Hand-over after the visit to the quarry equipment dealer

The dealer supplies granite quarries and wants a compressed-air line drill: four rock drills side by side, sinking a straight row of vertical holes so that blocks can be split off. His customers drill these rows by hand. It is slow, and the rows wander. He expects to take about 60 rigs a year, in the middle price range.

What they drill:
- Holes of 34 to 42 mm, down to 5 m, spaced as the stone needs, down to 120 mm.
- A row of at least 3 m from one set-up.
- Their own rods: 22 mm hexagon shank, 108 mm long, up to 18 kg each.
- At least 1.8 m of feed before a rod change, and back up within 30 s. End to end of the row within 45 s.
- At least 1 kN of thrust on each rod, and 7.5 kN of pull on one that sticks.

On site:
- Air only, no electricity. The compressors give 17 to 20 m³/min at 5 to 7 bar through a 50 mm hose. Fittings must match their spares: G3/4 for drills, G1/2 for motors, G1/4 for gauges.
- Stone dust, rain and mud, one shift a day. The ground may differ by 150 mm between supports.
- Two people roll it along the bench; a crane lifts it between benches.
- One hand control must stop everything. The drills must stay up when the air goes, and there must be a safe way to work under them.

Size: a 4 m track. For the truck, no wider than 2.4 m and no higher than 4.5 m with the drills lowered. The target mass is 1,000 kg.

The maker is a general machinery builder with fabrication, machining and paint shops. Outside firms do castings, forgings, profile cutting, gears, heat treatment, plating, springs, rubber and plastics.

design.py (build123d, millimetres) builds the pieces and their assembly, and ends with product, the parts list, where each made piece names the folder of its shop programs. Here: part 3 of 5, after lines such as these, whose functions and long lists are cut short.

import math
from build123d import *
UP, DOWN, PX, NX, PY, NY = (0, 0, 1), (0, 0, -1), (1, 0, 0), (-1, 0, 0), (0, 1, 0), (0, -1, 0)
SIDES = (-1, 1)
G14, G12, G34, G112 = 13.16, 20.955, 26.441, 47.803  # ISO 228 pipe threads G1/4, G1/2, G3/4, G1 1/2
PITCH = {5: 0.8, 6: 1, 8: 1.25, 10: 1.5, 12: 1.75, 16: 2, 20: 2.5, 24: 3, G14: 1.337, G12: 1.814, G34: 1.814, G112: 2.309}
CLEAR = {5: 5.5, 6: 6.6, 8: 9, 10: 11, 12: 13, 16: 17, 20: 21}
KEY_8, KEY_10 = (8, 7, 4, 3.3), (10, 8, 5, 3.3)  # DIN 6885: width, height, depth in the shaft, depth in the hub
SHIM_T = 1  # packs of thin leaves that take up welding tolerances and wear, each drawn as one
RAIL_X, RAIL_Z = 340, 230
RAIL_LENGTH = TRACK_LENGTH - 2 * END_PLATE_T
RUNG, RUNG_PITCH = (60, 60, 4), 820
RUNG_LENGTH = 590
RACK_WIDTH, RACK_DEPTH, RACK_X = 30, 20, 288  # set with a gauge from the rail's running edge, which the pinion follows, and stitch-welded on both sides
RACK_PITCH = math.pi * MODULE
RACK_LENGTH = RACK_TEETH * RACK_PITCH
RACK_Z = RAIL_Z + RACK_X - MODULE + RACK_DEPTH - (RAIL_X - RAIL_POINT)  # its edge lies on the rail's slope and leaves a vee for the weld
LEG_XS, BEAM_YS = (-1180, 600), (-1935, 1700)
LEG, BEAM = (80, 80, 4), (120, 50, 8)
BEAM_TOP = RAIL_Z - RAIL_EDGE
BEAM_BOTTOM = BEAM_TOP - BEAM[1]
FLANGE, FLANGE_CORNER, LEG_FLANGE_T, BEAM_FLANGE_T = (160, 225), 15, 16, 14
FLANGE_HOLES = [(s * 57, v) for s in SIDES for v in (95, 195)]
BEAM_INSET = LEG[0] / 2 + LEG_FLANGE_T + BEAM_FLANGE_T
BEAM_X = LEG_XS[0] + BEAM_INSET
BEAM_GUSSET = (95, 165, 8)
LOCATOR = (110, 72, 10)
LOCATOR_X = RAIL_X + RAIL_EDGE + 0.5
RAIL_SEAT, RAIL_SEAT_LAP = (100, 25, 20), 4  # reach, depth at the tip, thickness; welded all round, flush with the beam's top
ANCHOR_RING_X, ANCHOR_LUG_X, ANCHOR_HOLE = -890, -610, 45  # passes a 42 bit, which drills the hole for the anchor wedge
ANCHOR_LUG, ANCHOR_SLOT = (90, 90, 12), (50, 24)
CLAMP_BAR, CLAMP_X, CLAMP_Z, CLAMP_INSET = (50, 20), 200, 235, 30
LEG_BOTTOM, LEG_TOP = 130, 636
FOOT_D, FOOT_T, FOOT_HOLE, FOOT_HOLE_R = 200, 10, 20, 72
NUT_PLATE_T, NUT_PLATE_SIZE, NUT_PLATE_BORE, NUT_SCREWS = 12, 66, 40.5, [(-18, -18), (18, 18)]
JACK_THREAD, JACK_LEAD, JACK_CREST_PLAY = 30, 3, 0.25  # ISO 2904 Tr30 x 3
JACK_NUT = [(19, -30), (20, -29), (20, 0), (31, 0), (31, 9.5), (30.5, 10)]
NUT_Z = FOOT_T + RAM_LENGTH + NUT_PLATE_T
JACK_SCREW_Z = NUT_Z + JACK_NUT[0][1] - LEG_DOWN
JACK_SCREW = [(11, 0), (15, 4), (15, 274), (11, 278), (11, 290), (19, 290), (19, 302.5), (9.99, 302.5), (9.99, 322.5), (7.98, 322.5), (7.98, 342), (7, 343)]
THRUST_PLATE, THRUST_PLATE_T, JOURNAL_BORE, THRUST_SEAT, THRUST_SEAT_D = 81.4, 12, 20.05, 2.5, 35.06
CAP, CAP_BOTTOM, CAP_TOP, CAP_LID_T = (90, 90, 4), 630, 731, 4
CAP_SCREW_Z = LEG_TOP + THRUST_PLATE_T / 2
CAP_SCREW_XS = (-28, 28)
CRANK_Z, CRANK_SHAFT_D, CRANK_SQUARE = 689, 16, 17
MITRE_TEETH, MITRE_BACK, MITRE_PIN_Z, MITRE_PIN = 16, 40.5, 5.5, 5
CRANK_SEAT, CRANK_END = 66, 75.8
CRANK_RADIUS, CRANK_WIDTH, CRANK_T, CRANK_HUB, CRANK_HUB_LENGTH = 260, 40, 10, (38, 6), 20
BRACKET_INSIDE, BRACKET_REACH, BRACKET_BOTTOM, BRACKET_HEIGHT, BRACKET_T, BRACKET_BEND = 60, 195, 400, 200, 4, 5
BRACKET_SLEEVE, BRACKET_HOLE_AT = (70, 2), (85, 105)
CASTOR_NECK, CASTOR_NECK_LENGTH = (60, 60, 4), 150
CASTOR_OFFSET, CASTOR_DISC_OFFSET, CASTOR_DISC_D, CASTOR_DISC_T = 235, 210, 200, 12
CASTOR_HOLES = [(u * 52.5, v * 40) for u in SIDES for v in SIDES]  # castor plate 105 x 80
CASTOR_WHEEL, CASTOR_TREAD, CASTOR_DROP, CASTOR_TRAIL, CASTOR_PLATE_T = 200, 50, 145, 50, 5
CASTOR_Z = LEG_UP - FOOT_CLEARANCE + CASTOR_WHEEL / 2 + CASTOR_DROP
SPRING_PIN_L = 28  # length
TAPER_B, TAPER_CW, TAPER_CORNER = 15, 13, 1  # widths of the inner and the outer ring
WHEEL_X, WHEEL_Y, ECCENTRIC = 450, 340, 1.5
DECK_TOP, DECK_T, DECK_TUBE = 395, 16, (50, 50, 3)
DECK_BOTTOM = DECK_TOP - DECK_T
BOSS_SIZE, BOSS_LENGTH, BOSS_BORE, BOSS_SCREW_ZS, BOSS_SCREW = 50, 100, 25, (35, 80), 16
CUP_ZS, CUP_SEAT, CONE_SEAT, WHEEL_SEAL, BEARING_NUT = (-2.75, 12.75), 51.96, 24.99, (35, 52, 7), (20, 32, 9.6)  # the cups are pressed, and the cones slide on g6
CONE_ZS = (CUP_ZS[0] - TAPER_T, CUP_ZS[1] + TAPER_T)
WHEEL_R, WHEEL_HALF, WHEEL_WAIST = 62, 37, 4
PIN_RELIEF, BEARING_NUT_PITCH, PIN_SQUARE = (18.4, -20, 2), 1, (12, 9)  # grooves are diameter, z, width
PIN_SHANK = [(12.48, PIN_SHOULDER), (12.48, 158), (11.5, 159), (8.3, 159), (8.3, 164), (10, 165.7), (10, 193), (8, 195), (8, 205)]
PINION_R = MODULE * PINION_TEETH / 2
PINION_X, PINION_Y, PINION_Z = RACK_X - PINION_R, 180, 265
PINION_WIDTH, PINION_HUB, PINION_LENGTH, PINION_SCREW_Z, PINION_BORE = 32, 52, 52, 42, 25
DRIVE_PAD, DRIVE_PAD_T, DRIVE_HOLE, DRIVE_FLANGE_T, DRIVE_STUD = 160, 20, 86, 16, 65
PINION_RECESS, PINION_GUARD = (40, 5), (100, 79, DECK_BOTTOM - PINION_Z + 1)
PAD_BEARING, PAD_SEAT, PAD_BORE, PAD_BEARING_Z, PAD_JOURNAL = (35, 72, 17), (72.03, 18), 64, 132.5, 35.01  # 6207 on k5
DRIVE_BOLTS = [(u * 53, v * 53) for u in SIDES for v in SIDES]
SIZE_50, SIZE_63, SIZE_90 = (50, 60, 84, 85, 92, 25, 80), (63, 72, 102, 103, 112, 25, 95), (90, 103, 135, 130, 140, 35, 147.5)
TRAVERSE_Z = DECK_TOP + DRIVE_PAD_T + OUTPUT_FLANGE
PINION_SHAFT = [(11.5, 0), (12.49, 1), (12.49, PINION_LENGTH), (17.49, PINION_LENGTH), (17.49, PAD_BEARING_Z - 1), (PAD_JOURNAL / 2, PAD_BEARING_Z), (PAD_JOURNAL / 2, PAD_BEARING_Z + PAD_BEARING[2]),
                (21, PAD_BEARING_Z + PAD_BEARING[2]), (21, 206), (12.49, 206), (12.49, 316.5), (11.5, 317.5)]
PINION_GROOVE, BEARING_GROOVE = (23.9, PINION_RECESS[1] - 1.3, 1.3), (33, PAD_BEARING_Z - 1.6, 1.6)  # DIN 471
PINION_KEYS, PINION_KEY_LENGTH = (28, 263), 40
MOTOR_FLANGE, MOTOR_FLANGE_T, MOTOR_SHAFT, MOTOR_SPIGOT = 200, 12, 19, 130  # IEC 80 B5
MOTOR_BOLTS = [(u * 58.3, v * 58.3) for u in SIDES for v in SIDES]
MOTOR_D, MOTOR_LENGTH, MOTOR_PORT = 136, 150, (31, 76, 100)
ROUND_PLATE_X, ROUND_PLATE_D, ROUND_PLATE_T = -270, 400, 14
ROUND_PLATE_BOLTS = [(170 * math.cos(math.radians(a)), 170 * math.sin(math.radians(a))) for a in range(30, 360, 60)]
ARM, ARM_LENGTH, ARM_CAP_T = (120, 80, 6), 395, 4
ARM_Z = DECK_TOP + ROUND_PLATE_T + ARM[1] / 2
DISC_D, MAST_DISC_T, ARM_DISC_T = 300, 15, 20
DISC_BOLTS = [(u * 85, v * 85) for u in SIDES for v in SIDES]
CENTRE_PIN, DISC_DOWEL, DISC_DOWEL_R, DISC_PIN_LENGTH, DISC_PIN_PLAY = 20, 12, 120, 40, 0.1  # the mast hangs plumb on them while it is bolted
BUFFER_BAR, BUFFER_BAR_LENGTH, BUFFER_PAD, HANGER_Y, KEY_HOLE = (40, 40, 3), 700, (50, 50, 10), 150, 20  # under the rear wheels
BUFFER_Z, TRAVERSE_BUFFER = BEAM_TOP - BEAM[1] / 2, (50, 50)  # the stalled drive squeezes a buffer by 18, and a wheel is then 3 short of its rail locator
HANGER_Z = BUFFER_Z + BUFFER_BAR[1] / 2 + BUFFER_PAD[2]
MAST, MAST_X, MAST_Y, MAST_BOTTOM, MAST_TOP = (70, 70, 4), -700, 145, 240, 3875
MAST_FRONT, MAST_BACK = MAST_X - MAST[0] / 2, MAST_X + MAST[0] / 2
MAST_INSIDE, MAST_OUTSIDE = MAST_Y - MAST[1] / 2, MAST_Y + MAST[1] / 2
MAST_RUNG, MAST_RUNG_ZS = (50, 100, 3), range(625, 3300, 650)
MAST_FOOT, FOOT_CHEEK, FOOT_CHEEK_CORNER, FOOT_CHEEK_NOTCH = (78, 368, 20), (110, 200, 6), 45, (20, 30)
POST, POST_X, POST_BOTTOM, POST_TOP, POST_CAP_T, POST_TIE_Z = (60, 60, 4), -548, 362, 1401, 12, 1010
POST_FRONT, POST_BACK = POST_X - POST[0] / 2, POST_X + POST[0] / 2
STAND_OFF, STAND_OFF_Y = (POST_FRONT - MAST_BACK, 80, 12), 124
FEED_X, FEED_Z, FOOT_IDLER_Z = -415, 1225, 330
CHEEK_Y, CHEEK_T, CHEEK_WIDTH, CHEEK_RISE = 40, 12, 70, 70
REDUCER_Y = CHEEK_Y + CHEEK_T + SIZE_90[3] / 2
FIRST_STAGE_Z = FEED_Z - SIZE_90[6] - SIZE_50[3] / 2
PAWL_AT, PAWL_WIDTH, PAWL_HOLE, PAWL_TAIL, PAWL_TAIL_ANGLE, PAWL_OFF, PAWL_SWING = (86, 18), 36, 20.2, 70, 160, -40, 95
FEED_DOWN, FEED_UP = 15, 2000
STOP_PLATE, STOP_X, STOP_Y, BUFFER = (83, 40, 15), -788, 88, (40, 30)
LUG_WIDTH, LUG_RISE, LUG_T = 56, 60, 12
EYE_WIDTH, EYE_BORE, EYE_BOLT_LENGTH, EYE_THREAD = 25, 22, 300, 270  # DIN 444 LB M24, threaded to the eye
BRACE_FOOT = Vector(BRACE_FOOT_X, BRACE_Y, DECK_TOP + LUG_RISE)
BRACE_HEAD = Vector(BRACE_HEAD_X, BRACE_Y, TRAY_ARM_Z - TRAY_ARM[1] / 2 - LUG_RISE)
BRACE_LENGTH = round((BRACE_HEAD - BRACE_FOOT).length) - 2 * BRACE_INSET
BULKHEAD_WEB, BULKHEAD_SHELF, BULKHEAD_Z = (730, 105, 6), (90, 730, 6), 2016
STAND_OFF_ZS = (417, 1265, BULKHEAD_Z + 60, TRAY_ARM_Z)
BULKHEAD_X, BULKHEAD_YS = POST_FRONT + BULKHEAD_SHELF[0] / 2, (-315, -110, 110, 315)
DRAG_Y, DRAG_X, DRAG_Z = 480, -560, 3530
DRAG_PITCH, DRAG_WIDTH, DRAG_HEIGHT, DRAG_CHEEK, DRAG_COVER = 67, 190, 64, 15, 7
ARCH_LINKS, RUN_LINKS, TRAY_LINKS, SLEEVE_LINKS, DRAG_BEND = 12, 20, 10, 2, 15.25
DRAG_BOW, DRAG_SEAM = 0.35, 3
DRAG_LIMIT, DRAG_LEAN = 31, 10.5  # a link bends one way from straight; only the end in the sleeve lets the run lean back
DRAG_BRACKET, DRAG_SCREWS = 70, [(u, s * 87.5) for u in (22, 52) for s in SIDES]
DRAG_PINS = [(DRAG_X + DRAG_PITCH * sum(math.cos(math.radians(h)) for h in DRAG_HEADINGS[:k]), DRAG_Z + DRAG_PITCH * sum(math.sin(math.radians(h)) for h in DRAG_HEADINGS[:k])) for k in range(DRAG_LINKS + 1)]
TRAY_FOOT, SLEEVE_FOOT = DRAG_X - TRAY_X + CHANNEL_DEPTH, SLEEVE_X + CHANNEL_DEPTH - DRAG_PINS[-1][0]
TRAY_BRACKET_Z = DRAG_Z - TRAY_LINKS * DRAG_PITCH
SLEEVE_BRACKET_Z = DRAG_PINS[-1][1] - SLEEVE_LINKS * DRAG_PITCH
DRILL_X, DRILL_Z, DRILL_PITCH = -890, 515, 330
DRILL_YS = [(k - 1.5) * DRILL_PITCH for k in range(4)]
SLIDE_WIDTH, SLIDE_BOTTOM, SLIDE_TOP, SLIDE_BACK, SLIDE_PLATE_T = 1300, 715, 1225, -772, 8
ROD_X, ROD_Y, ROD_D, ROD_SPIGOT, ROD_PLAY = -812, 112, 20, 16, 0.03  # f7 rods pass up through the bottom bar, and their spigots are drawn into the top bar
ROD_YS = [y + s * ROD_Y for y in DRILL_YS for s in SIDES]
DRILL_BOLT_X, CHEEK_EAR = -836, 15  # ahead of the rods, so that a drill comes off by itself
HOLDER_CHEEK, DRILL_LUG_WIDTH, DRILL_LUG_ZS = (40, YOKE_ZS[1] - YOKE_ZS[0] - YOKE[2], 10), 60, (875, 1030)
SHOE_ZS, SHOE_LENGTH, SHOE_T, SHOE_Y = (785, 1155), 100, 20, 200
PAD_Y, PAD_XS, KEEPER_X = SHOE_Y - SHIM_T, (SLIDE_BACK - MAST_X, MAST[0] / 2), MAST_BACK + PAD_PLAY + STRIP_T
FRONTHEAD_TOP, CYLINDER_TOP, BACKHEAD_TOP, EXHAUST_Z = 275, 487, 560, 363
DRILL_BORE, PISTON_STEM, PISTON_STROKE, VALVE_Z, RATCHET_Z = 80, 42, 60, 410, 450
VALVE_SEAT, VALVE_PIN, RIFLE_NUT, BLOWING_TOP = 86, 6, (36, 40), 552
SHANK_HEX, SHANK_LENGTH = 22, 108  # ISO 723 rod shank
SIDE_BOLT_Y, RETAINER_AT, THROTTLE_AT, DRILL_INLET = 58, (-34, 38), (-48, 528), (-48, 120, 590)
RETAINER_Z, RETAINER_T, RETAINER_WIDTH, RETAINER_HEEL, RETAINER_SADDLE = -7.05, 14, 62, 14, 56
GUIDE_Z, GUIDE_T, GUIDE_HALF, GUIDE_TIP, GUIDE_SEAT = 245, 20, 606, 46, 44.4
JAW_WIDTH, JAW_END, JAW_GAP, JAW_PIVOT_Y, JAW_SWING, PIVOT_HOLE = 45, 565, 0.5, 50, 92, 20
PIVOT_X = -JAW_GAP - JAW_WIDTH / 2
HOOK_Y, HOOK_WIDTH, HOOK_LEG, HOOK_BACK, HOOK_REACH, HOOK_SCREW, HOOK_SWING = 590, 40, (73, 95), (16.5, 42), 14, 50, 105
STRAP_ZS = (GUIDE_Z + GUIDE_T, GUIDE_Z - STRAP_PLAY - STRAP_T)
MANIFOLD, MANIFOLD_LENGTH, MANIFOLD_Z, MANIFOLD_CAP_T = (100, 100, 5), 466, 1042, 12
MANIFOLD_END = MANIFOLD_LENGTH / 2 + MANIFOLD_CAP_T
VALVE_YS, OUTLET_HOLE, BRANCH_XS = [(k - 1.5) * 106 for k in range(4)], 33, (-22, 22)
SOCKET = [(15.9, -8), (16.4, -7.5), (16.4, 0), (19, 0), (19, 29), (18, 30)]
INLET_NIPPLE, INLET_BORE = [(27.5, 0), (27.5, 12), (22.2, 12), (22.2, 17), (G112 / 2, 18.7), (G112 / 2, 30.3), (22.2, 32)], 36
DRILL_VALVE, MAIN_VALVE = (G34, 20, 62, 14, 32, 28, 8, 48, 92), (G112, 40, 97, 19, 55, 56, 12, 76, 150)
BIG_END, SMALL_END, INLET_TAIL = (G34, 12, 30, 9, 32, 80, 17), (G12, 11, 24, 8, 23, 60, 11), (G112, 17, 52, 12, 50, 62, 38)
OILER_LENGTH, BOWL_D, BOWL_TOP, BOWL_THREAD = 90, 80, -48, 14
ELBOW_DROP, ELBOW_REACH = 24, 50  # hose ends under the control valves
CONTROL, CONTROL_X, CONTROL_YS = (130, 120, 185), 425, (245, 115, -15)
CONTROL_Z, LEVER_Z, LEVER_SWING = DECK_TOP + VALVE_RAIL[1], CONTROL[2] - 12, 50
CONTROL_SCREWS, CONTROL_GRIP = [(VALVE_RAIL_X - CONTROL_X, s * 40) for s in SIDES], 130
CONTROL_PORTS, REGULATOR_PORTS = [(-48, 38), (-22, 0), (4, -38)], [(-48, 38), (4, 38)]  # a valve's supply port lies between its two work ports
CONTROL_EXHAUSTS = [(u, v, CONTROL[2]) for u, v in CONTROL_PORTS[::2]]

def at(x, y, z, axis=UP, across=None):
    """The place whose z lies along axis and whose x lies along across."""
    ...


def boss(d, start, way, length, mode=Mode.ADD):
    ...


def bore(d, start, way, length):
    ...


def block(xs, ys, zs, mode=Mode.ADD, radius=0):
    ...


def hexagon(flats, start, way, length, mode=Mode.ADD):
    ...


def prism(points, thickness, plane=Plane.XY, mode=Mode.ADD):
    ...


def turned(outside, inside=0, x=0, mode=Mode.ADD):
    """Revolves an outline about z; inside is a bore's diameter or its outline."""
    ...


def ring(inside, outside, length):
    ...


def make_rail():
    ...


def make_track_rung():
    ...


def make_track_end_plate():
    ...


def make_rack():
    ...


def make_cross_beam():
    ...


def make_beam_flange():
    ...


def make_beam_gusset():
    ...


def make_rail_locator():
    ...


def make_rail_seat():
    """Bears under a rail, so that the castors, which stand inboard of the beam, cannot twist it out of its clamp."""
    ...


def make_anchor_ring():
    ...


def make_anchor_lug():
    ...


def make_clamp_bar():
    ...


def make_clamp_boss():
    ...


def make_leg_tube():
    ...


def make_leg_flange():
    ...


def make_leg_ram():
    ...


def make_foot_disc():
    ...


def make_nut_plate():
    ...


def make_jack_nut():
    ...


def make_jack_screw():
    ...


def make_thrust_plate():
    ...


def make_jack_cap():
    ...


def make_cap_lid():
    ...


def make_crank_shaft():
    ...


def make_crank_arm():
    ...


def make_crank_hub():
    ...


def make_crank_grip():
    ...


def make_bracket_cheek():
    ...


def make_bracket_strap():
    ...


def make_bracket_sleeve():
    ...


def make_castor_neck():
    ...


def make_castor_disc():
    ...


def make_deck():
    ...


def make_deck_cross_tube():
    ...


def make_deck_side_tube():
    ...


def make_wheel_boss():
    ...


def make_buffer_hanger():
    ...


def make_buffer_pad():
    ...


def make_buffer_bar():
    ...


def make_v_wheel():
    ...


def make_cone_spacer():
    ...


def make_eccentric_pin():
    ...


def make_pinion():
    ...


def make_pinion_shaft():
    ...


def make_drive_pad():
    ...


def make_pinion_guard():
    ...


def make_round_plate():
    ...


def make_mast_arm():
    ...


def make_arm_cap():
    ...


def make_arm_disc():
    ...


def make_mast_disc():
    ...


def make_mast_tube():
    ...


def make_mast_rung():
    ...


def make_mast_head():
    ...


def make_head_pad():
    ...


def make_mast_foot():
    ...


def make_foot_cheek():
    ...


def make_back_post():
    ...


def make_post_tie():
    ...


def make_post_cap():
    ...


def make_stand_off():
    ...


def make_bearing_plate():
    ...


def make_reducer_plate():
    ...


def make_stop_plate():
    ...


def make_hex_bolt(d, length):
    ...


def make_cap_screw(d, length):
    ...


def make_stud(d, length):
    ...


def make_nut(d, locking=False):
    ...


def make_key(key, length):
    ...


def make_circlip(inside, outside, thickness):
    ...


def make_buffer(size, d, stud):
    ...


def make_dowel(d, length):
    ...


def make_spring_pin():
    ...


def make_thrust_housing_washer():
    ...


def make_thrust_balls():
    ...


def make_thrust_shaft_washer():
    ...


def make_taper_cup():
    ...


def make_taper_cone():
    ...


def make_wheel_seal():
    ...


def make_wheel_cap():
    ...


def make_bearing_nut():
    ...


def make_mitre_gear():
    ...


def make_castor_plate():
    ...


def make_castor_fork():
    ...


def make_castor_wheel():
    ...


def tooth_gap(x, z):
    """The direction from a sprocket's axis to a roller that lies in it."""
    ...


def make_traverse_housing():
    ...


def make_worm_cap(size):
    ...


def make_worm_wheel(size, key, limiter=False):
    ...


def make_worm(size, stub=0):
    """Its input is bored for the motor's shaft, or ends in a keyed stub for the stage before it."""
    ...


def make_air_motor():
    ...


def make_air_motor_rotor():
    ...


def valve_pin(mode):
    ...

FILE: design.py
def make_drill_piston():
    top = VALVE_Z - PISTON_STROKE
    with BuildPart() as piston:
        turned([(16, SHANK_LENGTH + 4), (PISTON_STEM / 2, SHANK_LENGTH + 14), (PISTON_STEM / 2, 305), (DRILL_BORE / 2 - 0.04, 305), (DRILL_BORE / 2 - 0.04, top)], 9)
        bore(26, (0, 0, top), DOWN, 125)
        bore(RIFLE_NUT[0], (0, 0, top), DOWN, RIFLE_NUT[1])
    return piston.part


def make_rifle_nut():
    with BuildPart() as nut:
        boss(RIFLE_NUT[0], (0, 0, VALVE_Z - PISTON_STROKE), DOWN, RIFLE_NUT[1])
        bore(24.2, (0, 0, 0), UP, VALVE_Z)
    return nut.part


def make_rifle_bar():
    with BuildPart() as bar:
        turned([(12, 290), (12, RATCHET_Z), (25, RATCHET_Z), (25, CYLINDER_TOP)], 9)
        with Locations((0, 0, 345)), PolarLocations(12, 6):
            Box(6, 5, 110, mode=Mode.SUBTRACT)
        with Locations((0, 0, RATCHET_Z + 18)), PolarLocations(25, 4):  # pawls
            Box(12, 4, 28, rotation=(0, 0, 50))
    return bar.part


def make_ratchet_ring():
    teeth = [Vector(r, 0).rotate(Axis.Z, 12 * k + turn) for k in range(30) for r, turn in ((31, 0), (34, 1))]
    with BuildPart() as part:
        boss(VALVE_SEAT, (0, 0, RATCHET_Z), UP, CYLINDER_TOP - RATCHET_Z)
        valve_pin(Mode.SUBTRACT)
        prism([(p.X, p.Y) for p in teeth], CYLINDER_TOP, mode=Mode.SUBTRACT)
    return part.part


def make_drill_valve_case():
    with BuildPart() as case:
        turned([(VALVE_SEAT / 2, VALVE_Z), (VALVE_SEAT / 2, VALVE_Z + 14), (36, VALVE_Z + 14), (36, VALVE_Z + 26), (VALVE_SEAT / 2, VALVE_Z + 26), (VALVE_SEAT / 2, RATCHET_Z)], 24.1)
        valve_pin(Mode.SUBTRACT)
        with Locations((0, 0, RATCHET_Z)), PolarLocations(29, 8):
            Hole(3.5)
    return case.part


def make_blowing_tube():
    with BuildPart() as tube:
        turned([(4, SHANK_LENGTH - 10), (4, BLOWING_TOP), (7, BLOWING_TOP), (7, BLOWING_TOP + 4)], 5)
    return tube.part


# ================================================================ bought: drag chain
def make_drag_chain_link(pin=19.6, lean=0):
    """Runs along x from its socket to its pin; z points out of the bend. The outer lids butt when the chain is straight, the inner ones at its least radius."""
    r, half, lap = DRAG_HEIGHT / 2, DRAG_WIDTH / 2, DRAG_WIDTH / 2 - DRAG_CHEEK / 2
    inner, outer = (r * math.tan(math.radians(angle)) for angle in (DRAG_LIMIT / 2, lean))
    with BuildPart() as link:
        prism([(0.3, 0), (inner + 0.1, -r), (DRAG_PITCH - inner - 0.1, -r), (DRAG_PITCH - 0.3, 0), (DRAG_PITCH, r), (outer + 0.02, r)], half, Plane.XZ.offset(-half))
        block((0, DRAG_PITCH), (0, half - DRAG_CHEEK), (DRAG_COVER - r, r - DRAG_COVER), Mode.SUBTRACT)
        for x in (0, DRAG_PITCH):  # seams between the lids
            block((x - DRAG_SEAM, x + DRAG_SEAM), (0, half), (r - DRAG_SEAM, r), Mode.SUBTRACT)
        for s in SIDES:  # each lid's groove, and the seam where it clips to the cheek
            block((DRAG_PITCH / 3, DRAG_PITCH / 3 + DRAG_SEAM), (0, half - DRAG_CHEEK - DRAG_SEAM), (s * (r - 1.5), s * r), Mode.SUBTRACT)
            block((0, DRAG_PITCH), (half - DRAG_CHEEK - DRAG_SEAM, half - DRAG_CHEEK - 1), (s * (r - 1.5), s * r), Mode.SUBTRACT)
        for x, kept, cleared in ((0, (lap + 0.1, half), (half - DRAG_CHEEK - 0.2, lap + 0.1)), (DRAG_PITCH, (half - DRAG_CHEEK, lap - 0.1), (lap - 0.1, half))):
            bore(DRAG_HEIGHT - 1.4, (x, cleared[0], 0), PY, cleared[1] - cleared[0])
            boss(DRAG_HEIGHT - 2, (x, kept[0], 0), PY, kept[1] - kept[0])
        boss(pin, (DRAG_PITCH, lap - 1, 0), PY, DRAG_CHEEK / 2)
        bore(20, (0, lap, 0), PY, DRAG_CHEEK)
        mirror(about=Plane.XZ)
    return link.part


def drag_chain_end(links, way, foot, lean=0):  # drawn as one piece
    """The links that lie still in a tray or sleeve, with the bracket that starts at x = 0 and stands on a plate at z = -foot."""
    first, link, r, half = make_drag_chain_link(20.4, lean), make_drag_chain_link(20.4), DRAG_HEIGHT / 2, DRAG_WIDTH / 2
    with BuildPart() as end:
        block((0, way * DRAG_BRACKET), (-half, half), (-foot, r))
        block((0, way * DRAG_BRACKET), (DRAG_CHEEK - half, half - DRAG_CHEEK), (-foot, r - DRAG_COVER), Mode.SUBTRACT)
        for k in range(links):
            with Locations(((k - links * (way > 0)) * DRAG_PITCH, 0)):
                add(link if k else first)
        for u, v in DRAG_SCREWS:
            bore(6, (way * u, v, -foot), UP, 15)
    return end.part


def make_drag_chain_fixed_end():
    return drag_chain_end(TRAY_LINKS, -1, TRAY_FOOT)


def make_drag_chain_moving_end():
    return drag_chain_end(SLEEVE_LINKS, 1, SLEEVE_FOOT, DRAG_LEAN)


# ================================================================ bought: valves and fittings
def make_valve_body(size):
    thread, way, length, deep, flats, ball, stem, height, _ = size
    with BuildPart() as body:
        boss(ball + 7, (deep - length / 2, 0, 0), PX, length - 2 * deep)
        boss(stem + 7, (0, 0, 0), UP, 0.66 * height)
        for s in SIDES:
            hexagon(flats, (s * length / 2, 0, 0), (-s, 0, 0), deep + 1)
            bore(thread, (s * length / 2, 0, 0), (-s, 0, 0), deep)
        bore(way, (-length / 2, 0, 0), PX, length)
        Sphere(ball / 2 + 0.15, mode=Mode.SUBTRACT)
        bore(stem + 0.2, (0, 0, 0), UP, height)
    return body.part


def make_valve_handle(size):
    _, way, length, _, _, ball, stem, height, reach = size
    low, wide = 0.66 * height + 0.3, 1.6 * stem + 3
    under = [(-wide / 2, low), (wide, low), (wide + 0.3 * height, height - 5), (reach, height - 5)]
    with BuildPart() as handle:
        Sphere(ball / 2)
        boss(stem, (0, 0, 0), UP, low + 10)
        bore(way, (-length / 2, 0, 0), PX, length)
        prism(under + [(u, v + 5) for u, v in under[::-1]], wide, Plane.XZ.offset(-wide / 2))
    return handle.part


def make_hose_end(size):
    thread, deep, flats, high, ferrule, length, way = size
    r = ferrule / 2
    with BuildPart() as end:
        turned([(thread / 2, -deep), (thread / 2, 0), (r - 3, 0), (r - 3, 0.45 * length), (r, 0.45 * length + 2), (r, length - 3), (r - 2, length)])
        hexagon(flats, (0, 0, 0), UP, high)
        hexagon(flats, (0, 0, high + 3), UP, 0.2 * length)
        Hole(way / 2)
    return end.part


def make_elbow_end():
    thread, deep, flats, high, ferrule, _, way = SMALL_END
    with BuildPart() as end:
        boss(thread, (0, 0, 0), DOWN, deep)
        hexagon(flats, (0, 0, 0), UP, high)
        block((-9, 9), (-9, 9), (0, ELBOW_DROP + 9), radius=3)
        boss(ferrule - 7, (0, 0, ELBOW_DROP), PX, ELBOW_REACH)
        boss(ferrule, (ELBOW_REACH, 0, ELBOW_DROP), NX, 30)
        bore(way - 1, (0, 0, -deep), UP, deep + ELBOW_DROP)
        bore(way, (ELBOW_REACH, 0, ELBOW_DROP), NX, ELBOW_REACH + way / 2)
    return end.part


def make_hex_nipple(size):
    thread, deep, flats, high, _, _, way = size
    with BuildPart() as nipple:
        boss(thread, (0, 0, -deep), UP, 2 * deep + high)
        hexagon(flats, (0, 0, 0), UP, high)
        Hole(way / 2)
    return nipple.part


def make_oiler_head():
    half = OILER_LENGTH / 2
    with BuildPart() as head:
        block((-half, half), (-42, 42), (-38, 38), radius=9)
        turned([(44, -62), (44, -40), (36, -36), (14, 36), (14, 56), (8, 66)])  # bowl ring and sight dome
        hexagon(19, (24, 20, 38), UP, 12)
        bore(38, (-half, 0, 0), PX, OILER_LENGTH)
        for s in SIDES:
            bore(G112, (s * half, 0, 0), (-s, 0, 0), 22)
        bore(5, (0, 0, 0), DOWN, 62)
        bore(BOWL_D, (0, 0, BOWL_TOP), DOWN, BOWL_THREAD)
    return head.part


def make_oiler_bowl():
    with BuildPart() as bowl:
        turned([(12, -190), (30, -180), (BOWL_D / 2, -160), (BOWL_D / 2, BOWL_TOP)], [(0, -190), (0, -185), (11, -185), (27, -176), (35, -159), (36, BOWL_TOP)])
    return bowl.part


def make_gauge():
    with BuildPart() as gauge:
        turned([(G14 / 2, -11), (G14 / 2, 0), (8, 0), (8, 12), (31, 12), (31, 40), (28, 40), (28, 37)])
    return gauge.part


def control_block(ports):
    depth, width, height = CONTROL
    block((-depth / 2, depth / 2), (-width / 2, width / 2), (0, height), radius=6)
    boss(70, (-depth / 2, 0, height / 2), NX, 7)  # spool cover and its screws
    for u in SIDES:
        for v in SIDES:
            boss(13, (-depth / 2, u * 42, height / 2 + v * 58), NX, 5)
    for u, v in CONTROL_SCREWS:
        bore(CLEAR[8], (u, v, 0), UP, height)
        bore(15, (u, v, CONTROL_GRIP), UP, height)
    for u, v in ports:
        bore(G12, (u, v, 0), UP, 14)
        bore(12, (u, v, 0), UP, height / 2)
    gallery = Vector(ports[-1]) - Vector(ports[0])
    bore(16, Vector(*ports[0], height / 2) - gallery.normalized() * 8, gallery, gallery.length + 16)


def make_control_valve():
    with BuildPart() as valve:
        control_block(CONTROL_PORTS)
        block((-24, 24), (-8.1, 8.1), (LEVER_Z - 20, CONTROL[2]), Mode.SUBTRACT)
        bore(10.1, (0, -20, LEVER_Z), PY, 40)
        for port in CONTROL_EXHAUSTS:
            bore(G12, port, DOWN, 12)
            bore(12, port, DOWN, CONTROL[2] / 2)
    return valve.part


def make_exhaust_throttle():
    with BuildPart() as throttle:
        turned([(G12 / 2, -10), (G12 / 2, 0), (10, 0), (10, 20), (4, 20), (4, 32)])
        hexagon(24, (0, 0, 0), UP, 8)
        hexagon(13, (0, 0, 20), UP, 4)
        bore(12, (0, 0, -10), UP, 28)
        bore(8, (-10, 0, 14), PX, 20)
    return throttle.part


def make_control_lever():
    with BuildPart() as lever:
        boss(30, (0, -8, 0), PY, 16)
        boss(10, (0, -19, 0), PY, 38)
        turned([(6, 0), (6, 95), (16, 100), (19, 135), (12, 143)])
    return lever.part


def make_thrust_regulator():
    height = CONTROL[2]
    with BuildPart() as regulator:
        control_block(REGULATOR_PORTS)
        boss(50, (CONTROL[0] / 2, 0, height - 45), PX, 5)  # its gauge
        turned([(36, height), (30, height + 40), (14, height + 48), (14, height + 85), (28, height + 88), (28, height + 122), (22, height + 128)])
    return regulator.part


# ================================================================ assembly
if __name__ == "__main__":
    pieces, boxes = {}, {}
    BLACK, WHITE, BLUE, ZINC = "#23262a paint", "#e9e5e8 paint", "#0f8fe0 paint", "zinc steel"
    STEEL, S355 = "mild steel S235", "structural steel S355"

    def copies(name, entry, part, places):
        pieces[name] = entry
        box = part.bounding_box()
        for k, place in enumerate(places, 1):
            boxes[f"{name}-{k}"] = Solid.make_box(*box.size, Plane(box.min)).moved(place).bounding_box()
        return [Part(part.wrapped.Moved(place.wrapped)) for place in places]

    def made(name, part, finish, places, material=STEEL, folder=None, **more):
        return copies(name, dict(folder=folder or name.lower().replace(" ", "_"), material=material, finish=finish, **more), part, places)

    def bought(name, sold_as, part, places, **more):
        return copies(name, dict(bought=sold_as, **more), part, places)

    def unit(name, sold_as, part, material, finish, grams, places, **more):
        return bought(name, sold_as, part, places, material=material, finish=finish, grams=grams, **more)

    def bolts(name, d, length, places, finish=BLACK):
        return bought(name, f"ISO4017 M{d}x{length}", make_hex_bolt(d, length), places, finish=finish)

    def screws(name, d, length, places, finish="blackened steel"):
        return bought(name, f"ISO4762 M{d}x{length}", make_cap_screw(d, length), places, finish=finish)

    def lock_nuts(name, d, places, finish=BLACK):
        return bought(name, f"ISO7040 M{d}", make_nut(d, True), places, finish=finish)

    def washers(name, d, outside, thickness, places, finish=ZINC):
        return bought(name, f"large or penny washer ISO7093 M{d}, {outside} x {thickness}, zinc steel", ring(CLEAR[d], outside, thickness), places, material="steel", finish=finish)

    def shims(name, d, outside, places):
        return bought(name, f"shim ring {d} x {outside} x {SHIM_T}, steel, DIN 988", ring(d + 0.1, outside, SHIM_T), places, material="steel", finish="bright steel")

    def circlip(name, d, outside, slot, shaft):
        root, z, width = slot
        return unit(name, f"shaft circlip DIN 471 {d} x {width - 0.1:g}, groove {root} x {width}", make_circlip(root, outside, width - 0.1), "spring steel", "blackened spring steel", d / 10, [shaft * Pos(0, 0, z + 0.1)], flexible=True)

    def keys(name, key, length, shaft_d, shaft, zs):
        return bought(name, f"parallel key DIN6885 A {key[0]} x {key[1]} x {length}, steel C45", make_key(key, length), [shaft * at(shaft_d / 2 - key[2], 0, z, PX, UP) for z in zs], material="steel C45", finish="bright steel")

    def thread(d, start, way, length, male=False, pitch=None):
        return {"male": male, "d": d, "pitch": pitch or PITCH[d], "from": list(start), "to": list(Vector(start) + Vector(way) * length)}

    def upright(x, y, z, across):
        """The place of a plate that stands on edge."""
        return at(x, y, z, Vector(across).cross(Vector(UP)), across)

    def drag_place(x, y, z, heading):
        c, s = math.cos(math.radians(heading)), math.sin(math.radians(heading))
        return at(x, y, z, (s, 0, -c), (c, 0, s))

    # places that several pieces share; out points away from the track, mid toward its middle
    beams = list(zip(BEAM_YS, (1, -1)))
    legs = [(x, y, out, mid) for y, mid in beams for x, out in zip(LEG_XS, SIDES)]
    on_legs = lambda z, axis=UP: [at(x, y, z, axis) for x, y, _, _ in legs]
    cranks = [at(x, y, CRANK_Z, (out, 0, 0), Vector(DOWN).rotate(Axis.X, 180 / MITRE_TEETH)) for x, y, out, _ in legs]
    mitres = on_legs(CRANK_Z - MITRE_BACK) + [p * at(0, 0, MITRE_BACK, DOWN) for p in cranks]
    brackets = [upright(x - mid * BRACKET_INSIDE / 2, y + mid * LEG[1] / 2, BRACKET_BOTTOM, (0, mid, 0)) for x, y, _, mid in legs]
    castors = [at(x, y + mid * CASTOR_OFFSET, CASTOR_Z, UP, (-mid, 0, 0)) for x, y, _, mid in legs]
    castor_axles = [p * at(0, CASTOR_TRAIL, -CASTOR_DROP, PX) for p in castors]
    flanges = [upright(x - out * LEG[0] / 2, y, BEAM_BOTTOM, (0, -out, 0)) for x, y, out, _ in legs]
    clamps = [(s * CLAMP_X, y + mid * CLAMP_INSET) for y, mid in beams for s in SIDES]
    corners = [(u * WHEEL_X, v * WHEEL_Y) for v in SIDES for u in SIDES]
    on_wheels = lambda *zs: [at(x, y + math.copysign(ECCENTRIC, y), RAIL_Z + z) for x, y in corners for z in zs]
    wheel_bearings = [p * at(0, 0, z, (0, 0, s)) for p in on_wheels(0) for s, z in zip(SIDES, CUP_ZS)]
    bosses = [at(x, y, DECK_BOTTOM - BOSS_LENGTH, UP, (0, y, 0)) for x, y in corners]
    hangers = [at(WHEEL_X, s * HANGER_Y, HANGER_Z) for s in SIDES]
    buffer_pads = [at(WHEEL_X, s * BUFFER_BAR_LENGTH / 2, BUFFER_Z, (0, s, 0)) for s in SIDES]
    on_studs = lambda z: [at(PINION_X + u, PINION_Y + v, z) for u, v in DRIVE_BOLTS]
    pinion = at(PINION_X, PINION_Y, PINION_Z) * Rot(0, 0, math.degrees((RACK_PITCH / 2 - PINION_Y % RACK_PITCH) / PINION_R))
    traverse_box = at(PINION_X, PINION_Y, TRAVERSE_Z)
    feed_box = at(FEED_X, REDUCER_Y, FEED_Z, NY, NX)
    first_box = at(FEED_X + SIZE_90[0], REDUCER_Y, FIRST_STAGE_Z, DOWN, NX)
    rotors = [box * at(-size[0], size[6], 0, PY) for box, size in ((traverse_box, SIZE_63), (first_box, SIZE_50))]
    motors = [at(*p.position, PY, across) for p, across in zip(rotors, (NX, UP))]
    motor_ports = [p * at(s * MOTOR_PORT[0], *MOTOR_PORT[1:], PY) for p in motors for s in SIDES]
    feed_shaft = at(FEED_X, 0, FEED_Z, PY, tooth_gap(FEED_X, FEED_Z))
    pawl_stud = at(FEED_X + PAWL_AT[0], CHEEK_Y, FEED_Z + PAWL_AT[1], NY)
    flange_bearing = at(FEED_X, -CHEEK_Y - CHEEK_T, FEED_Z, NY)
    brace_way = (BRACE_HEAD - BRACE_FOOT).normalized()
    brace = at(*(BRACE_FOOT + BRACE_HEAD) / 2, brace_way, Vector(PY).cross(brace_way))
    plugs = [brace * at(0, 0, s * BRACE_LENGTH / 2, (0, 0, s)) for s in SIDES]
    eyes = [at(*end, brace_way * -s, Vector(PY).cross(brace_way)) for end, s in zip((BRACE_FOOT, BRACE_HEAD), SIDES)]
    brace_fork, holder_fork = EYE_WIDTH / 2 + SHIM_T, DRILL_LUG_WIDTH / 2 + SHIM_T
    feed_stops = [(v * STOP_Y, z + s * BUFFER[1], s) for v in SIDES for s, z in zip(SIDES, (SLIDE_BOTTOM - FEED_DOWN, SLIDE_TOP + FEED_UP))]
    shoes = [(s, z) for s in SIDES for z in SHOE_ZS]
    keepers = [at(KEEPER_X, s * (SHOE_Y + SHOE_T / 2), z, PX, (0, s, 0)) for s, z in shoes]
    on_rods = lambda z, axis=UP: [at(ROD_X, y, z, axis) for y in ROD_YS]
    drills = [at(DRILL_X, y, DRILL_Z) for y in DRILL_YS]
    drill_bolts = [at(DRILL_BOLT_X, y, z, (0, -math.copysign(1, y), 0)) for y in DRILL_YS for z in DRILL_LUG_ZS]  # heads toward the slide's middle
    retainers = [p * Pos(RETAINER_AT[0], 0, RETAINER_Z) for p in drills]
    guide_top, guide_lug = GUIDE_Z + GUIDE_T, (MAST_FRONT - LUG_RISE, GUIDE_Z + GUIDE_T + LUG_RISE)
    on_pivots = lambda y, z, axis=UP: [at(DRILL_X + PIVOT_X, s * y, z, axis) for s in SIDES]
    jaws = [at(DRILL_X, 0, guide_top, DOWN), at(DRILL_X, 0, GUIDE_Z)]
    hinge_straps = [at(DRILL_X + PIVOT_X, s * JAW_PIVOT_Y, z, UP, PY) for z in STRAP_ZS for s in SIDES]
    jaw_straps = [at(DRILL_X + PIVOT_X, s * HOOK_Y, z, UP, (s, 0, 0)) for s in SIDES for z in STRAP_ZS]
    lower_straps = jaw_straps[1::2] + hinge_straps[2:]
    hooks = [p * Pos(PIVOT_X, HOOK_Y) for p in jaws]
    hook_screws = [p * at(GUIDE_TIP + HOOK_SCREW, HOOK_Y, GUIDE_T / 2, PX) for p in jaws]
    half_bushes = [at(DRILL_X, y, guide_top, UP, across) for across in (PX, NX) for y in DRILL_YS]
    fixed_ends = [drag_place(DRAG_X, s * DRAG_Y, TRAY_BRACKET_Z, 90) for s in SIDES]
    moving_ends = [drag_place(DRAG_PINS[-1][0], s * DRAG_Y, SLEEVE_BRACKET_Z, 270) for s in SIDES]
    socket_length = SOCKET[-1][1]
    outlet_z, bulkhead_z = MANIFOLD_Z + MANIFOLD[1] / 2 + socket_length, BULKHEAD_Z + BULKHEAD_SHELF[2]
    drill_valves = [at(0, y, outlet_z + BIG_END[3] + DRILL_VALVE[2] / 2, NY, UP) for y in VALVE_YS]
    oiler = at(0, -MANIFOLD_END - INLET_NIPPLE[1][1] - OILER_LENGTH / 2, MANIFOLD_Z, UP, PY)
    main_valve = oiler * Pos(-OILER_LENGTH / 2 - INLET_TAIL[3] - MAIN_VALVE[2] / 2, 0, 0)
    controls = [at(CONTROL_X, y, CONTROL_Z) for y in CONTROL_YS]  # traverse valve, thrust regulator, feed valve
    levers = [p * Pos(0, 0, LEVER_Z) for p in controls[::2]]
    control_ports = [p * at(u, v, 0, DOWN, way) for p, ports, ways in zip(controls, (CONTROL_PORTS, REGULATOR_PORTS, CONTROL_PORTS), ((NX, PY, PY), (PY, NY), ((-0.3, 1, 0), PY, PY))) for (u, v), way in zip(ports, ways)]
    branches = [at(x, MANIFOLD_END, MANIFOLD_Z, PY) for x in BRANCH_XS]
    big_ends = ([p * at(DRILL_VALVE[2] / 2, 0, 0, PX) for p in drill_valves] + [at(BULKHEAD_X, y, bulkhead_z + SOCKET[0][1], DOWN) for y in BULKHEAD_YS]
                + [at(BULKHEAD_X, y, bulkhead_z + socket_length) for y in BULKHEAD_YS] + [p * Pos(*DRILL_INLET) for p in drills])

    DRILL = "pneumatic rock drill YT28, air cylinder 80 x 60, rifle-bar rotation, 6 bar"
    TRAVERSE_BOX, FEED_BOX = "worm gearbox reducer NMRV063, 60:1, output flange", "double worm gearbox reducer NMRV050 + NMRL090, 200:1, slip clutch set to 530 N m"
    TRAVERSE_MOTOR, FEED_MOTOR = "reversible vane air motor 0.8 kW, IEC 80 B5", "reversible vane air motor 1.5 kW 3000 rpm, IEC 80 B5"
    CASTOR, THRUST = "swivel castor with total-lock brake on wheel and swivel, top plate 140 x 110, 200 x 50 cast iron, 245 high, 800 kg", "thrust ball bearing 51104, 20 x 35 x 10"
    UCF, IDLER = "four-bolt flange ball bearing unit, cast iron, bore 35, size 207", "idler sprocket 16B-1, 13 teeth, on a sealed needle bearing, bore 20, 22 kN static"
    TAPER, PINION_BEARING = "taper roller bearing 30205, 25 x 52 x 16.25", "sealed ball bearing 6207-2RS, 35 x 72 x 17"
    DRAG, OILER = "closed drag chain 45 x 160, pitch 67, R125, no back bend, one pivoting end", "air line oiler G1 1/2 with strainer and clear bowl, 10 bar"
    SMALL_VALVE, BIG_VALVE = "ball valve G3/4, female, lever, DN 20, 30 bar", "ball valve G1 1/2, female, lockable lever, DN 40, 25 bar, vents its outlet when shut"
    LEVER_VALVE, FEED_VALVE = "5/3 hand lever air valve G1/2, closed centre, spring-centred", "5/3 hand lever air valve G1/2, closed centre, spring return from raise, detent in drill"
    control_threads = [thread(G12, (u, v, 0), UP, 14) for u, v in CONTROL_PORTS] + [thread(G12, port, DOWN, 12) for port in CONTROL_EXHAUSTS]
    motor_threads = [thread(G12, (s * MOTOR_PORT[0], *MOTOR_PORT[1:]), NY, 14) for s in SIDES]
    seat_threads = lambda size: [thread(10, (u - size[0], size[6], v), NY, MOTOR_FLANGE_T) for u, v in MOTOR_BOLTS]
    eye_thread = [thread(24, (0, 0, EYE_BOLT_LENGTH), DOWN, EYE_THREAD, True)]  # left-hand at the brace's head; listed without a hand
    port_threads = lambda d, length, deep: [thread(d, (s * length / 2, 0, 0), (-s, 0, 0), deep) for s in SIDES]
    end_threads = lambda size: [thread(size[0], (0, 0, 0), DOWN, size[1], True), thread(size[0], (0, 0, size[3]), UP, size[1], True)]

    assembly = Compound(children=[
        *made("Rail", make_rail(), BLACK, [at(s * RAIL_X, s * RAIL_LENGTH / 2, RAIL_Z, (0, -s, 0), (-s, 0, 1)) for s in SIDES], S355),  # Rail
        *made("Track rung", make_track_rung(), BLACK, [at(-RUNG_LENGTH / 2, (k - 1.5) * RUNG_PITCH, RAIL_Z, PX, UP) for k in range(4)]),  # Track rung
        *made("Track end plate", make_track_end_plate(), BLACK, [upright(0, s * RAIL_LENGTH / 2, RAIL_Z, (-s, 0, 0)) for s in SIDES]),  # Track end plate
        *made("Rack", make_rack(), BLACK, [at(RACK_X, -RACK_LENGTH / 2, RACK_Z, UP, PY)], "steel C45"),  # Rack
        *made("Cross beam", make_cross_beam(), WHITE, [at(BEAM_X, y, BEAM_TOP - BEAM[1] / 2, PX) for y in BEAM_YS], S355),  # Cross beam
        *made("Beam flange", make_beam_flange(), WHITE, [p * Pos(0, 0, LEG_FLANGE_T) for p in flanges]),  # Beam flange
        *made("Beam gusset", make_beam_gusset(), WHITE, [upright(x - out * BEAM_INSET, y - out * BEAM_GUSSET[2] / 2, BEAM_TOP, (-out, 0, 0)) for x, y, out, _ in legs]),  # Beam gusset
        *made("Rail locator", make_rail_locator(), WHITE, [upright(s * LOCATOR_X, y, BEAM_TOP + LOCATOR[1] / 2, (0, s, 0)) for y in BEAM_YS for s in SIDES]),  # Rail locator
        *made("Rail seat", make_rail_seat(), WHITE, [upright(s * RAIL_X - mid * RAIL_SEAT[2] / 2, y + mid * BEAM[0] / 2, BEAM_TOP, (0, mid, 0)) for y, mid in beams for s in SIDES], S355),  # Rail seat
        *made("Anchor ring", make_anchor_ring(), WHITE, [at(ANCHOR_RING_X, y, BEAM_TOP) for y in BEAM_YS]),  # Anchor ring
        *made("Anchor lug", make_anchor_lug(), WHITE, [at(ANCHOR_LUG_X, y + mid * (BEAM[0] + ANCHOR_LUG[1]) / 2, BEAM_TOP - ANCHOR_LUG[2] - 2 * BEAM[2]) for y, mid in beams]),  # Anchor lug
        *made("Clamp boss", make_clamp_boss(), WHITE, [at(x, y, BEAM_TOP) for x, y in clamps]),  # Clamp boss
        *made("Clamp bar", make_clamp_bar(), BLACK, [at(0, y, CLAMP_Z + CLAMP_BAR[1] / 2) for _, y in clamps[::2]], "alloy steel 42CrMo4"),  # Clamp bar
        *bought("Clamp washer", "ISO7089 M20", ring(21, 37, 3), [at(x, y, CLAMP_Z + CLAMP_BAR[1]) for x, y in clamps], finish=ZINC),  # Clamp washer
        *screws("Clamp screw", 20, 90, [at(x, y, CLAMP_Z + CLAMP_BAR[1] + 3) for x, y in clamps]),  # Clamp screw

        *made("Leg tube", make_leg_tube(), WHITE, on_legs(LEG_BOTTOM)),  # Leg tube
        *made("Leg flange", make_leg_flange(), WHITE, flanges),  # Leg flange
        *bolts("Leg bolt", 16, 30, [p * Pos(u, v, LEG_FLANGE_T + BEAM_FLANGE_T) for p in flanges for u, v in FLANGE_HOLES], WHITE),  # Leg bolt
        *made("Thrust plate", make_thrust_plate(), WHITE, on_legs(LEG_TOP)),  # Thrust plate
        *made("Jack cap", make_jack_cap(), WHITE, on_legs(CAP_BOTTOM)),  # Jack cap
        *made("Cap lid", make_cap_lid(), WHITE, on_legs(CAP_TOP)),  # Cap lid
        *screws("Cap screw", 6, 16, [p * at(u, -CAP[1] / 2, 0, NY) for p in on_legs(CAP_SCREW_Z) for u in CAP_SCREW_XS], WHITE),  # Cap screw
        *made("Foot disc", make_foot_disc(), WHITE, on_legs(0)),  # Foot disc
        *made("Leg ram", make_leg_ram(), WHITE, on_legs(FOOT_T)),  # Leg ram
        *made("Nut plate", make_nut_plate(), WHITE, on_legs(NUT_Z - NUT_PLATE_T)),  # Nut plate
        *made("Jack nut", make_jack_nut(), "bronze", on_legs(NUT_Z), "phosphor bronze", threads=[thread(JACK_THREAD, (0, 0, JACK_NUT[0][1]), UP, JACK_NUT[-1][1] - JACK_NUT[0][1], pitch=JACK_LEAD)]),  # Jack nut
        *screws("Nut screw", 5, 20, [p * Pos(u, v) for p in on_legs(NUT_Z + JACK_NUT[-1][1]) for u, v in NUT_SCREWS]),  # Nut screw
        *made("Jack screw", make_jack_screw(), "steel", on_legs(JACK_SCREW_Z), "steel C45", threads=[thread(JACK_THREAD, (0, 0, 0), UP, JACK_SCREW[2][1], True, JACK_LEAD)]),  # Jack screw
        *washers("Jack washer", 12, 37, 3, on_legs(JACK_SCREW_Z, DOWN)),  # Jack washer
        *bolts("Jack end bolt", 12, 20, on_legs(JACK_SCREW_Z - 3, DOWN), ZINC),  # Jack end bolt
        *unit("Thrust shaft washer", THRUST, make_thrust_shaft_washer(), "bearing steel 100Cr6", "ground steel", 14.8, on_legs(LEG_TOP + THRUST_SEAT, DOWN)),  # Thrust shaft washer
        *unit("Thrust balls", THRUST, make_thrust_balls(), "bearing steel 100Cr6 balls in a pressed steel cage", "bright steel", 9.8, on_legs(LEG_TOP + THRUST_SEAT, DOWN)),  # Thrust balls
        *unit("Thrust housing washer", THRUST, make_thrust_housing_washer(), "bearing steel 100Cr6", "ground steel", 14.4, on_legs(LEG_TOP + THRUST_SEAT, DOWN)),  # Thrust housing washer
        *unit("Mitre gear", "straight bevel gear module 3, 16 teeth, 1:1, bore 16", make_mitre_gear(), "steel C45", "steel", 130, mitres),  # Mitre gear
        *unit("Gear pin", "slotted spring pin ISO 8752 5 x 28, heavy duty, 17.54 kN", make_spring_pin(), "spring steel", "oiled spring steel", 2.567, [p * at(SPRING_PIN_L / 2, 0, MITRE_PIN_Z, PX) for p in mitres]),  # Gear pin
        *made("Crank shaft", make_crank_shaft(), "blackened steel", cranks, "steel C45"),  # Crank shaft
        *made("Crank arm", make_crank_arm(), WHITE, [cranks[0] * Pos(0, 0, CRANK_SEAT)]),  # Crank arm
        *made("Crank hub", make_crank_hub(), WHITE, [cranks[0] * Pos(0, 0, CRANK_SEAT - CRANK_HUB_LENGTH)]),  # Crank hub
        *made("Crank grip", make_crank_grip(), BLACK, [cranks[0] * Pos(CRANK_RADIUS, 0, CRANK_SEAT + CRANK_T)]),  # Crank grip
        *washers("Crank washer", 8, 24, 2, [cranks[0] * Pos(0, 0, CRANK_SEAT + CRANK_T)]),  # Crank washer
        *bolts("Crank bolt", 8, 16, [cranks[0] * Pos(0, 0, CRANK_SEAT + CRANK_T + 2)], WHITE),  # Crank bolt
        *made("Bracket strap", make_bracket_strap(), WHITE, brackets),  # Bracket strap
        *made("Bracket cheek", make_bracket_cheek(), WHITE, [p * Pos(0, 0, z) for p in brackets for z in (-BRACKET_T, BRACKET_INSIDE)]),  # Bracket cheek
        *made("Bracket sleeve", make_bracket_sleeve(), WHITE, [p * Pos(*BRACKET_HOLE_AT, -BRACKET_T) for p in brackets]),  # Bracket sleeve
        *made("Castor neck", make_castor_neck(), WHITE, [at(x, y + mid * (LEG[1] / 2 + BRACKET_REACH - BRACKET_T - CASTOR_NECK[1] / 2), CASTOR_Z + CASTOR_DISC_T) for x, y, _, mid in legs]),  # Castor neck
        *made("Castor disc", make_castor_disc(), WHITE, castors),  # Castor disc
        *unit("Castor plate", CASTOR, make_castor_plate(), "steel", WHITE, 1000, castors),  # Castor plate
        *unit("Castor fork", CASTOR, make_castor_fork(), "steel", WHITE, 1850, castors),  # Castor fork
        *unit("Castor wheel", CASTOR, make_castor_wheel(), "cast iron", WHITE, 4200, castor_axles),  # Castor wheel
        *bolts("Castor bolt", 10, 16, [p * at(u, v, -CASTOR_PLATE_T, DOWN) for p in castors for u, v in CASTOR_HOLES], WHITE),  # Castor bolt

        *made("Deck", make_deck(), BLACK, [at(0, 0, DECK_BOTTOM)]),  # Deck
        *made("Deck cross tube", make_deck_cross_tube(), BLACK, [at(BOSS_SIZE / 2 - WHEEL_X, s * WHEEL_Y, DECK_BOTTOM - DECK_TUBE[1] / 2, PX) for s in SIDES]),  # Deck cross tube
        *made("Deck side tube", make_deck_side_tube(), BLACK, [at(s * WHEEL_X, BOSS_SIZE / 2 - WHEEL_Y, DECK_BOTTOM - DECK_TUBE[1] / 2, PY) for s in SIDES]),  # Deck side tube
        *made("Wheel boss", make_wheel_boss(), BLACK, bosses),  # Wheel boss
        *bolts("Boss screw", 8, BOSS_SCREW, [p * at(PIN_SHANK[0][0] + BOSS_SCREW, 0, z, PX) for p in bosses for z in BOSS_SCREW_ZS]),  # Boss screw
        *made("Buffer hanger", make_buffer_hanger(), BLACK, hangers),  # Buffer hanger
        *made("Hanger pad", pad := make_buffer_pad(), BLACK, [p * Pos(0, 0, -BUFFER_PAD[2]) for p in hangers], folder="buffer_pad"),  # Hanger pad
        *made("Buffer bar", make_buffer_bar(), BLACK, [at(WHEEL_X, BUFFER_BAR_LENGTH / 2, BUFFER_Z, NY)]),  # Buffer bar
        *screws("Hanger screw", 10, 16, [p * at(0, 0, -BUFFER_PAD[2] - BUFFER_BAR[2], DOWN) for p in hangers]),  # Hanger screw
        *made("Buffer pad", pad, BLACK, buffer_pads),  # Buffer pad
        *unit("Traverse buffer", "rubber stop buffer 50 x 50, 55 Shore A, with steel stud M10", make_buffer(TRAVERSE_BUFFER, 10, 28), "rubber", "black rubber", 160, [p * Pos(0, 0, BUFFER_PAD[2]) for p in buffer_pads], threads=[thread(10, (0, 0, 0), DOWN, 28, True)]),  # Traverse buffer
        *made("Eccentric pin", make_eccentric_pin(), "blackened steel", [at(x, y, RAIL_Z, UP, (0, y, 0)) for x, y in corners], "alloy steel 42CrMo4"),  # Eccentric pin
        *made("V wheel", make_v_wheel(), ZINC, on_wheels(0), "alloy steel 42CrMo4"),  # V wheel
        *unit("Wheel bearing inner ring", TAPER, make_taper_cone(), "bearing steel 100Cr6", "ground steel", 100, wheel_bearings),  # Wheel bearing inner ring
        *unit("Wheel bearing outer ring", TAPER, make_taper_cup(), "bearing steel 100Cr6", "ground steel", 50, wheel_bearings),  # Wheel bearing outer ring
        *made("Cone spacer", make_cone_spacer(), "steel", on_wheels(CONE_ZS[0] + TAPER_B), "steel C45"),  # Cone spacer
        *unit("Wheel seal", "rotary shaft seal 35 x 52 x 7, type AS, nbr", make_wheel_seal(), "rubber NBR", "black rubber", 14, on_wheels(WHEEL_HALF - WHEEL_SEAL[2])),  # Wheel seal
        *unit("Wheel cap", "sealing end cap 52 x 7, nbr on steel", make_wheel_cap(), "rubber NBR", "black rubber", 20, on_wheels(-WHEEL_HALF)),  # Wheel cap
        *unit("Bearing nut", "self-locking slotted nut GUK M20 x 1", make_bearing_nut(), "steel", ZINC, 24, [p * at(0, 0, 0, DOWN) for p in on_wheels(CONE_ZS[0])], threads=[thread(BEARING_NUT[0], (0, 0, 0), UP, BEARING_NUT[2], pitch=BEARING_NUT_PITCH)]),  # Bearing nut
        *bought("Pin washer", "ISO7089 M20", ring(21, 37, 3), [at(x, y, DECK_TOP) for x, y in corners], finish=BLACK),  # Pin washer
        *lock_nuts("Pin nut", 20, [at(x, y, DECK_TOP + 3) for x, y in corners]),  # Pin nut
        *made("Pinion guard", make_pinion_guard(), BLACK, [at(PINION_X - PINION_GUARD[0] / 2, PINION_Y, DECK_BOTTOM, DOWN, PY)]),  # Pinion guard
        *made("Drive pad", make_drive_pad(), BLACK, [at(PINION_X, PINION_Y, DECK_TOP)]),  # Drive pad
        *unit("Traverse housing", TRAVERSE_BOX, make_traverse_housing(), "aluminium", "aluminium", 4200, [traverse_box], threads=seat_threads(SIZE_63)),  # Traverse housing
        *unit("Traverse worm cap", TRAVERSE_BOX, make_worm_cap(SIZE_63), "rubber NBR", "black rubber", 15, [traverse_box]),  # Traverse worm cap
        *unit("Traverse worm", TRAVERSE_BOX, make_worm(SIZE_63), "steel", "steel", 800, [traverse_box]),  # Traverse worm
        *unit("Traverse worm wheel", TRAVERSE_BOX, make_worm_wheel(SIZE_63, KEY_8), "bronze", "bronze", 1900, [pinion * Pos(0, 0, TRAVERSE_Z - PINION_Z)]),  # Traverse worm wheel
        *bought("Traverse stud", f"ROD M10x{DRIVE_STUD}", make_stud(10, DRIVE_STUD), on_studs(DECK_BOTTOM + DRIVE_STUD), finish=BLACK),  # Traverse stud
        *lock_nuts("Traverse nut", 10, on_studs(DECK_TOP + DRIVE_PAD_T + DRIVE_FLANGE_T)),  # Traverse nut
        *made("Pinion shaft", make_pinion_shaft(), "blackened steel", [pinion], "steel C45"),  # Pinion shaft
        *made("Pinion", make_pinion(), "blackened steel", [pinion], "alloy steel 42CrMo4"),  # Pinion
        *keys("Pinion key", KEY_8, PINION_KEY_LENGTH, PINION_BORE, pinion, PINION_KEYS),  # Pinion key
        *bought("Pinion set screw", "ISO4026 M8x12", make_stud(8, 12), [pinion * at(-PINION_SHAFT[1][0] - 12, 0, PINION_SCREW_Z, NX)]),  # Pinion set screw
        *circlip("Pinion circlip", PINION_BORE, 30, PINION_GROOVE, pinion),  # Pinion circlip
        *unit("Pinion bearing inner ring", PINION_BEARING, ring(PAD_BEARING[0], 46.9, PAD_BEARING[2]), "bearing steel 100Cr6", "ground steel", 100, [pinion * Pos(0, 0, PAD_BEARING_Z)]),  # Pinion bearing inner ring
        *unit("Pinion bearing outer ring", PINION_BEARING, ring(47, *PAD_BEARING[1:]), "bearing steel 100Cr6", "ground steel", 190, [pinion * Pos(0, 0, PAD_BEARING_Z)]),  # Pinion bearing outer ring
        *circlip("Bearing circlip", PAD_BEARING[0], 41, BEARING_GROOVE, pinion),  # Bearing circlip
        *washers("Pinion shaft washer", 12, 37, 3, [traverse_box * Pos(0, 0, SIZE_63[4] / 2)]),  # Pinion shaft washer
        *bolts("Pinion shaft bolt", 12, 20, [traverse_box * Pos(0, 0, SIZE_63[4] / 2 + 3)], ZINC),  # Pinion shaft bolt
        *unit("Traverse motor", TRAVERSE_MOTOR, air_motor := make_air_motor(), "cast iron", "#85847a paint", 7500, motors[:1], threads=motor_threads),  # Traverse motor
        *unit("Traverse rotor", TRAVERSE_MOTOR, make_air_motor_rotor(), "steel", "steel", 1900, rotors[:1]),  # Traverse rotor
        *unit("Feed motor", FEED_MOTOR, air_motor, "cast iron", "#85847a paint", 7500, motors[1:], threads=motor_threads),  # Feed motor
        *unit("Feed rotor", FEED_MOTOR, make_air_motor_rotor(), "steel", "steel", 1900, rotors[1:]),  # Feed rotor
        *screws("Motor screw", 10, 25, [p * Pos(u, v, MOTOR_FLANGE_T) for p in motors for u, v in MOTOR_BOLTS]),  # Motor screw
        *made("Round plate", make_round_plate(), BLACK, [at(ROUND_PLATE_X, 0, DECK_TOP)]),  # Round plate
        *bolts("Round plate bolt", 16, 30, [at(ROUND_PLATE_X + u, v, DECK_TOP + ROUND_PLATE_T) for u, v in ROUND_PLATE_BOLTS]),  # Round plate bolt
        *made("Mast arm", make_mast_arm(), BLACK, [arm := at(POST_BACK + MAST_DISC_T + ARM_DISC_T, 0, ARM_Z, PX)]),  # Mast arm
        *made("Arm cap", make_arm_cap(), BLACK, [arm * Pos(0, 0, ARM_LENGTH)]),  # Arm cap
        *made("Arm disc", make_arm_disc(), BLACK, [arm * Pos(0, 0, -ARM_DISC_T)]),  # Arm disc
        *bought("Centre pin", f"ISO2338 {CENTRE_PIN}x{DISC_PIN_LENGTH}", make_dowel(CENTRE_PIN, DISC_PIN_LENGTH), [arm * Pos(0, 0, -DISC_PIN_LENGTH)]),  # Centre pin
        *bought("Disc dowel", f"ISO2338 {DISC_DOWEL}x{DISC_PIN_LENGTH}", make_dowel(DISC_DOWEL, DISC_PIN_LENGTH), [arm * Pos(0, DISC_DOWEL_R, -DISC_PIN_LENGTH)]),  # Disc dowel
        *made("Mast disc", make_mast_disc(), BLACK, [at(POST_BACK, 0, ARM_Z, PX)]),  # Mast disc
        *bolts("Disc bolt", 16, 35, [at(POST_BACK, u, ARM_Z + v, NX) for u, v in DISC_BOLTS]),  # Disc bolt

        *made("Mast tube", make_mast_tube(), WHITE, [at(MAST_X, s * MAST_Y, MAST_BOTTOM) for s in SIDES]),  # Mast tube
        *made("Mast rung", make_mast_rung(), WHITE, [at(MAST_X, MAST_INSIDE, z, NY) for z in MAST_RUNG_ZS]),  # Mast rung
        *made("Mast head", make_mast_head(), WHITE, [at(MAST_X, MAST_OUTSIDE, MAST_TOP + MAST[1] / 2, NY)]),  # Mast head
        *made("Head pad", make_head_pad(), WHITE, [at(MAST_X, 0, MAST_TOP + MAST[1])]),  # Head pad
        *made("Mast foot", make_mast_foot(), WHITE, [at(MAST_X, 0, MAST_BOTTOM, DOWN)]),  # Mast foot
        *made("Foot cheek", make_foot_cheek(), WHITE, [upright(MAST_X, y, MAST_BOTTOM, PX) for y in (-MAST_OUTSIDE, MAST_OUTSIDE + FOOT_CHEEK[2])]),  # Foot cheek
        *made("Stand off", make_stand_off(), WHITE, [upright((MAST_BACK + POST_FRONT) / 2, s * STAND_OFF_Y, z, (-s, 0, 0)) for z in STAND_OFF_ZS for s in SIDES]),  # Stand off

        *made("Back post", make_back_post(), WHITE, [at(POST_X, s * MAST_Y, POST_BOTTOM) for s in SIDES]),  # Back post
        *made("Post tie", make_post_tie(), WHITE, [at(POST_X, MAST_Y - POST[1] / 2, POST_TIE_Z, NY)]),  # Post tie
        *made("Post cap", make_post_cap(), WHITE, [at(POST_X, 0, POST_TOP)]),  # Post cap
        *made("Bearing plate", make_bearing_plate(), WHITE, [at(FEED_X, -CHEEK_Y, FEED_Z, NY)]),  # Bearing plate
        *made("Reducer plate", make_reducer_plate(), WHITE, [at(FEED_X, CHEEK_Y + CHEEK_T, FEED_Z, NY)]),  # Reducer plate
        *made("Stop plate", make_stop_plate(), WHITE, [at(MAST_X - (MAST_RUNG[0] + STOP_PLATE[0]) / 2, y, z, (0, 0, s)) for y, z, s in feed_stops]),  # Stop plate
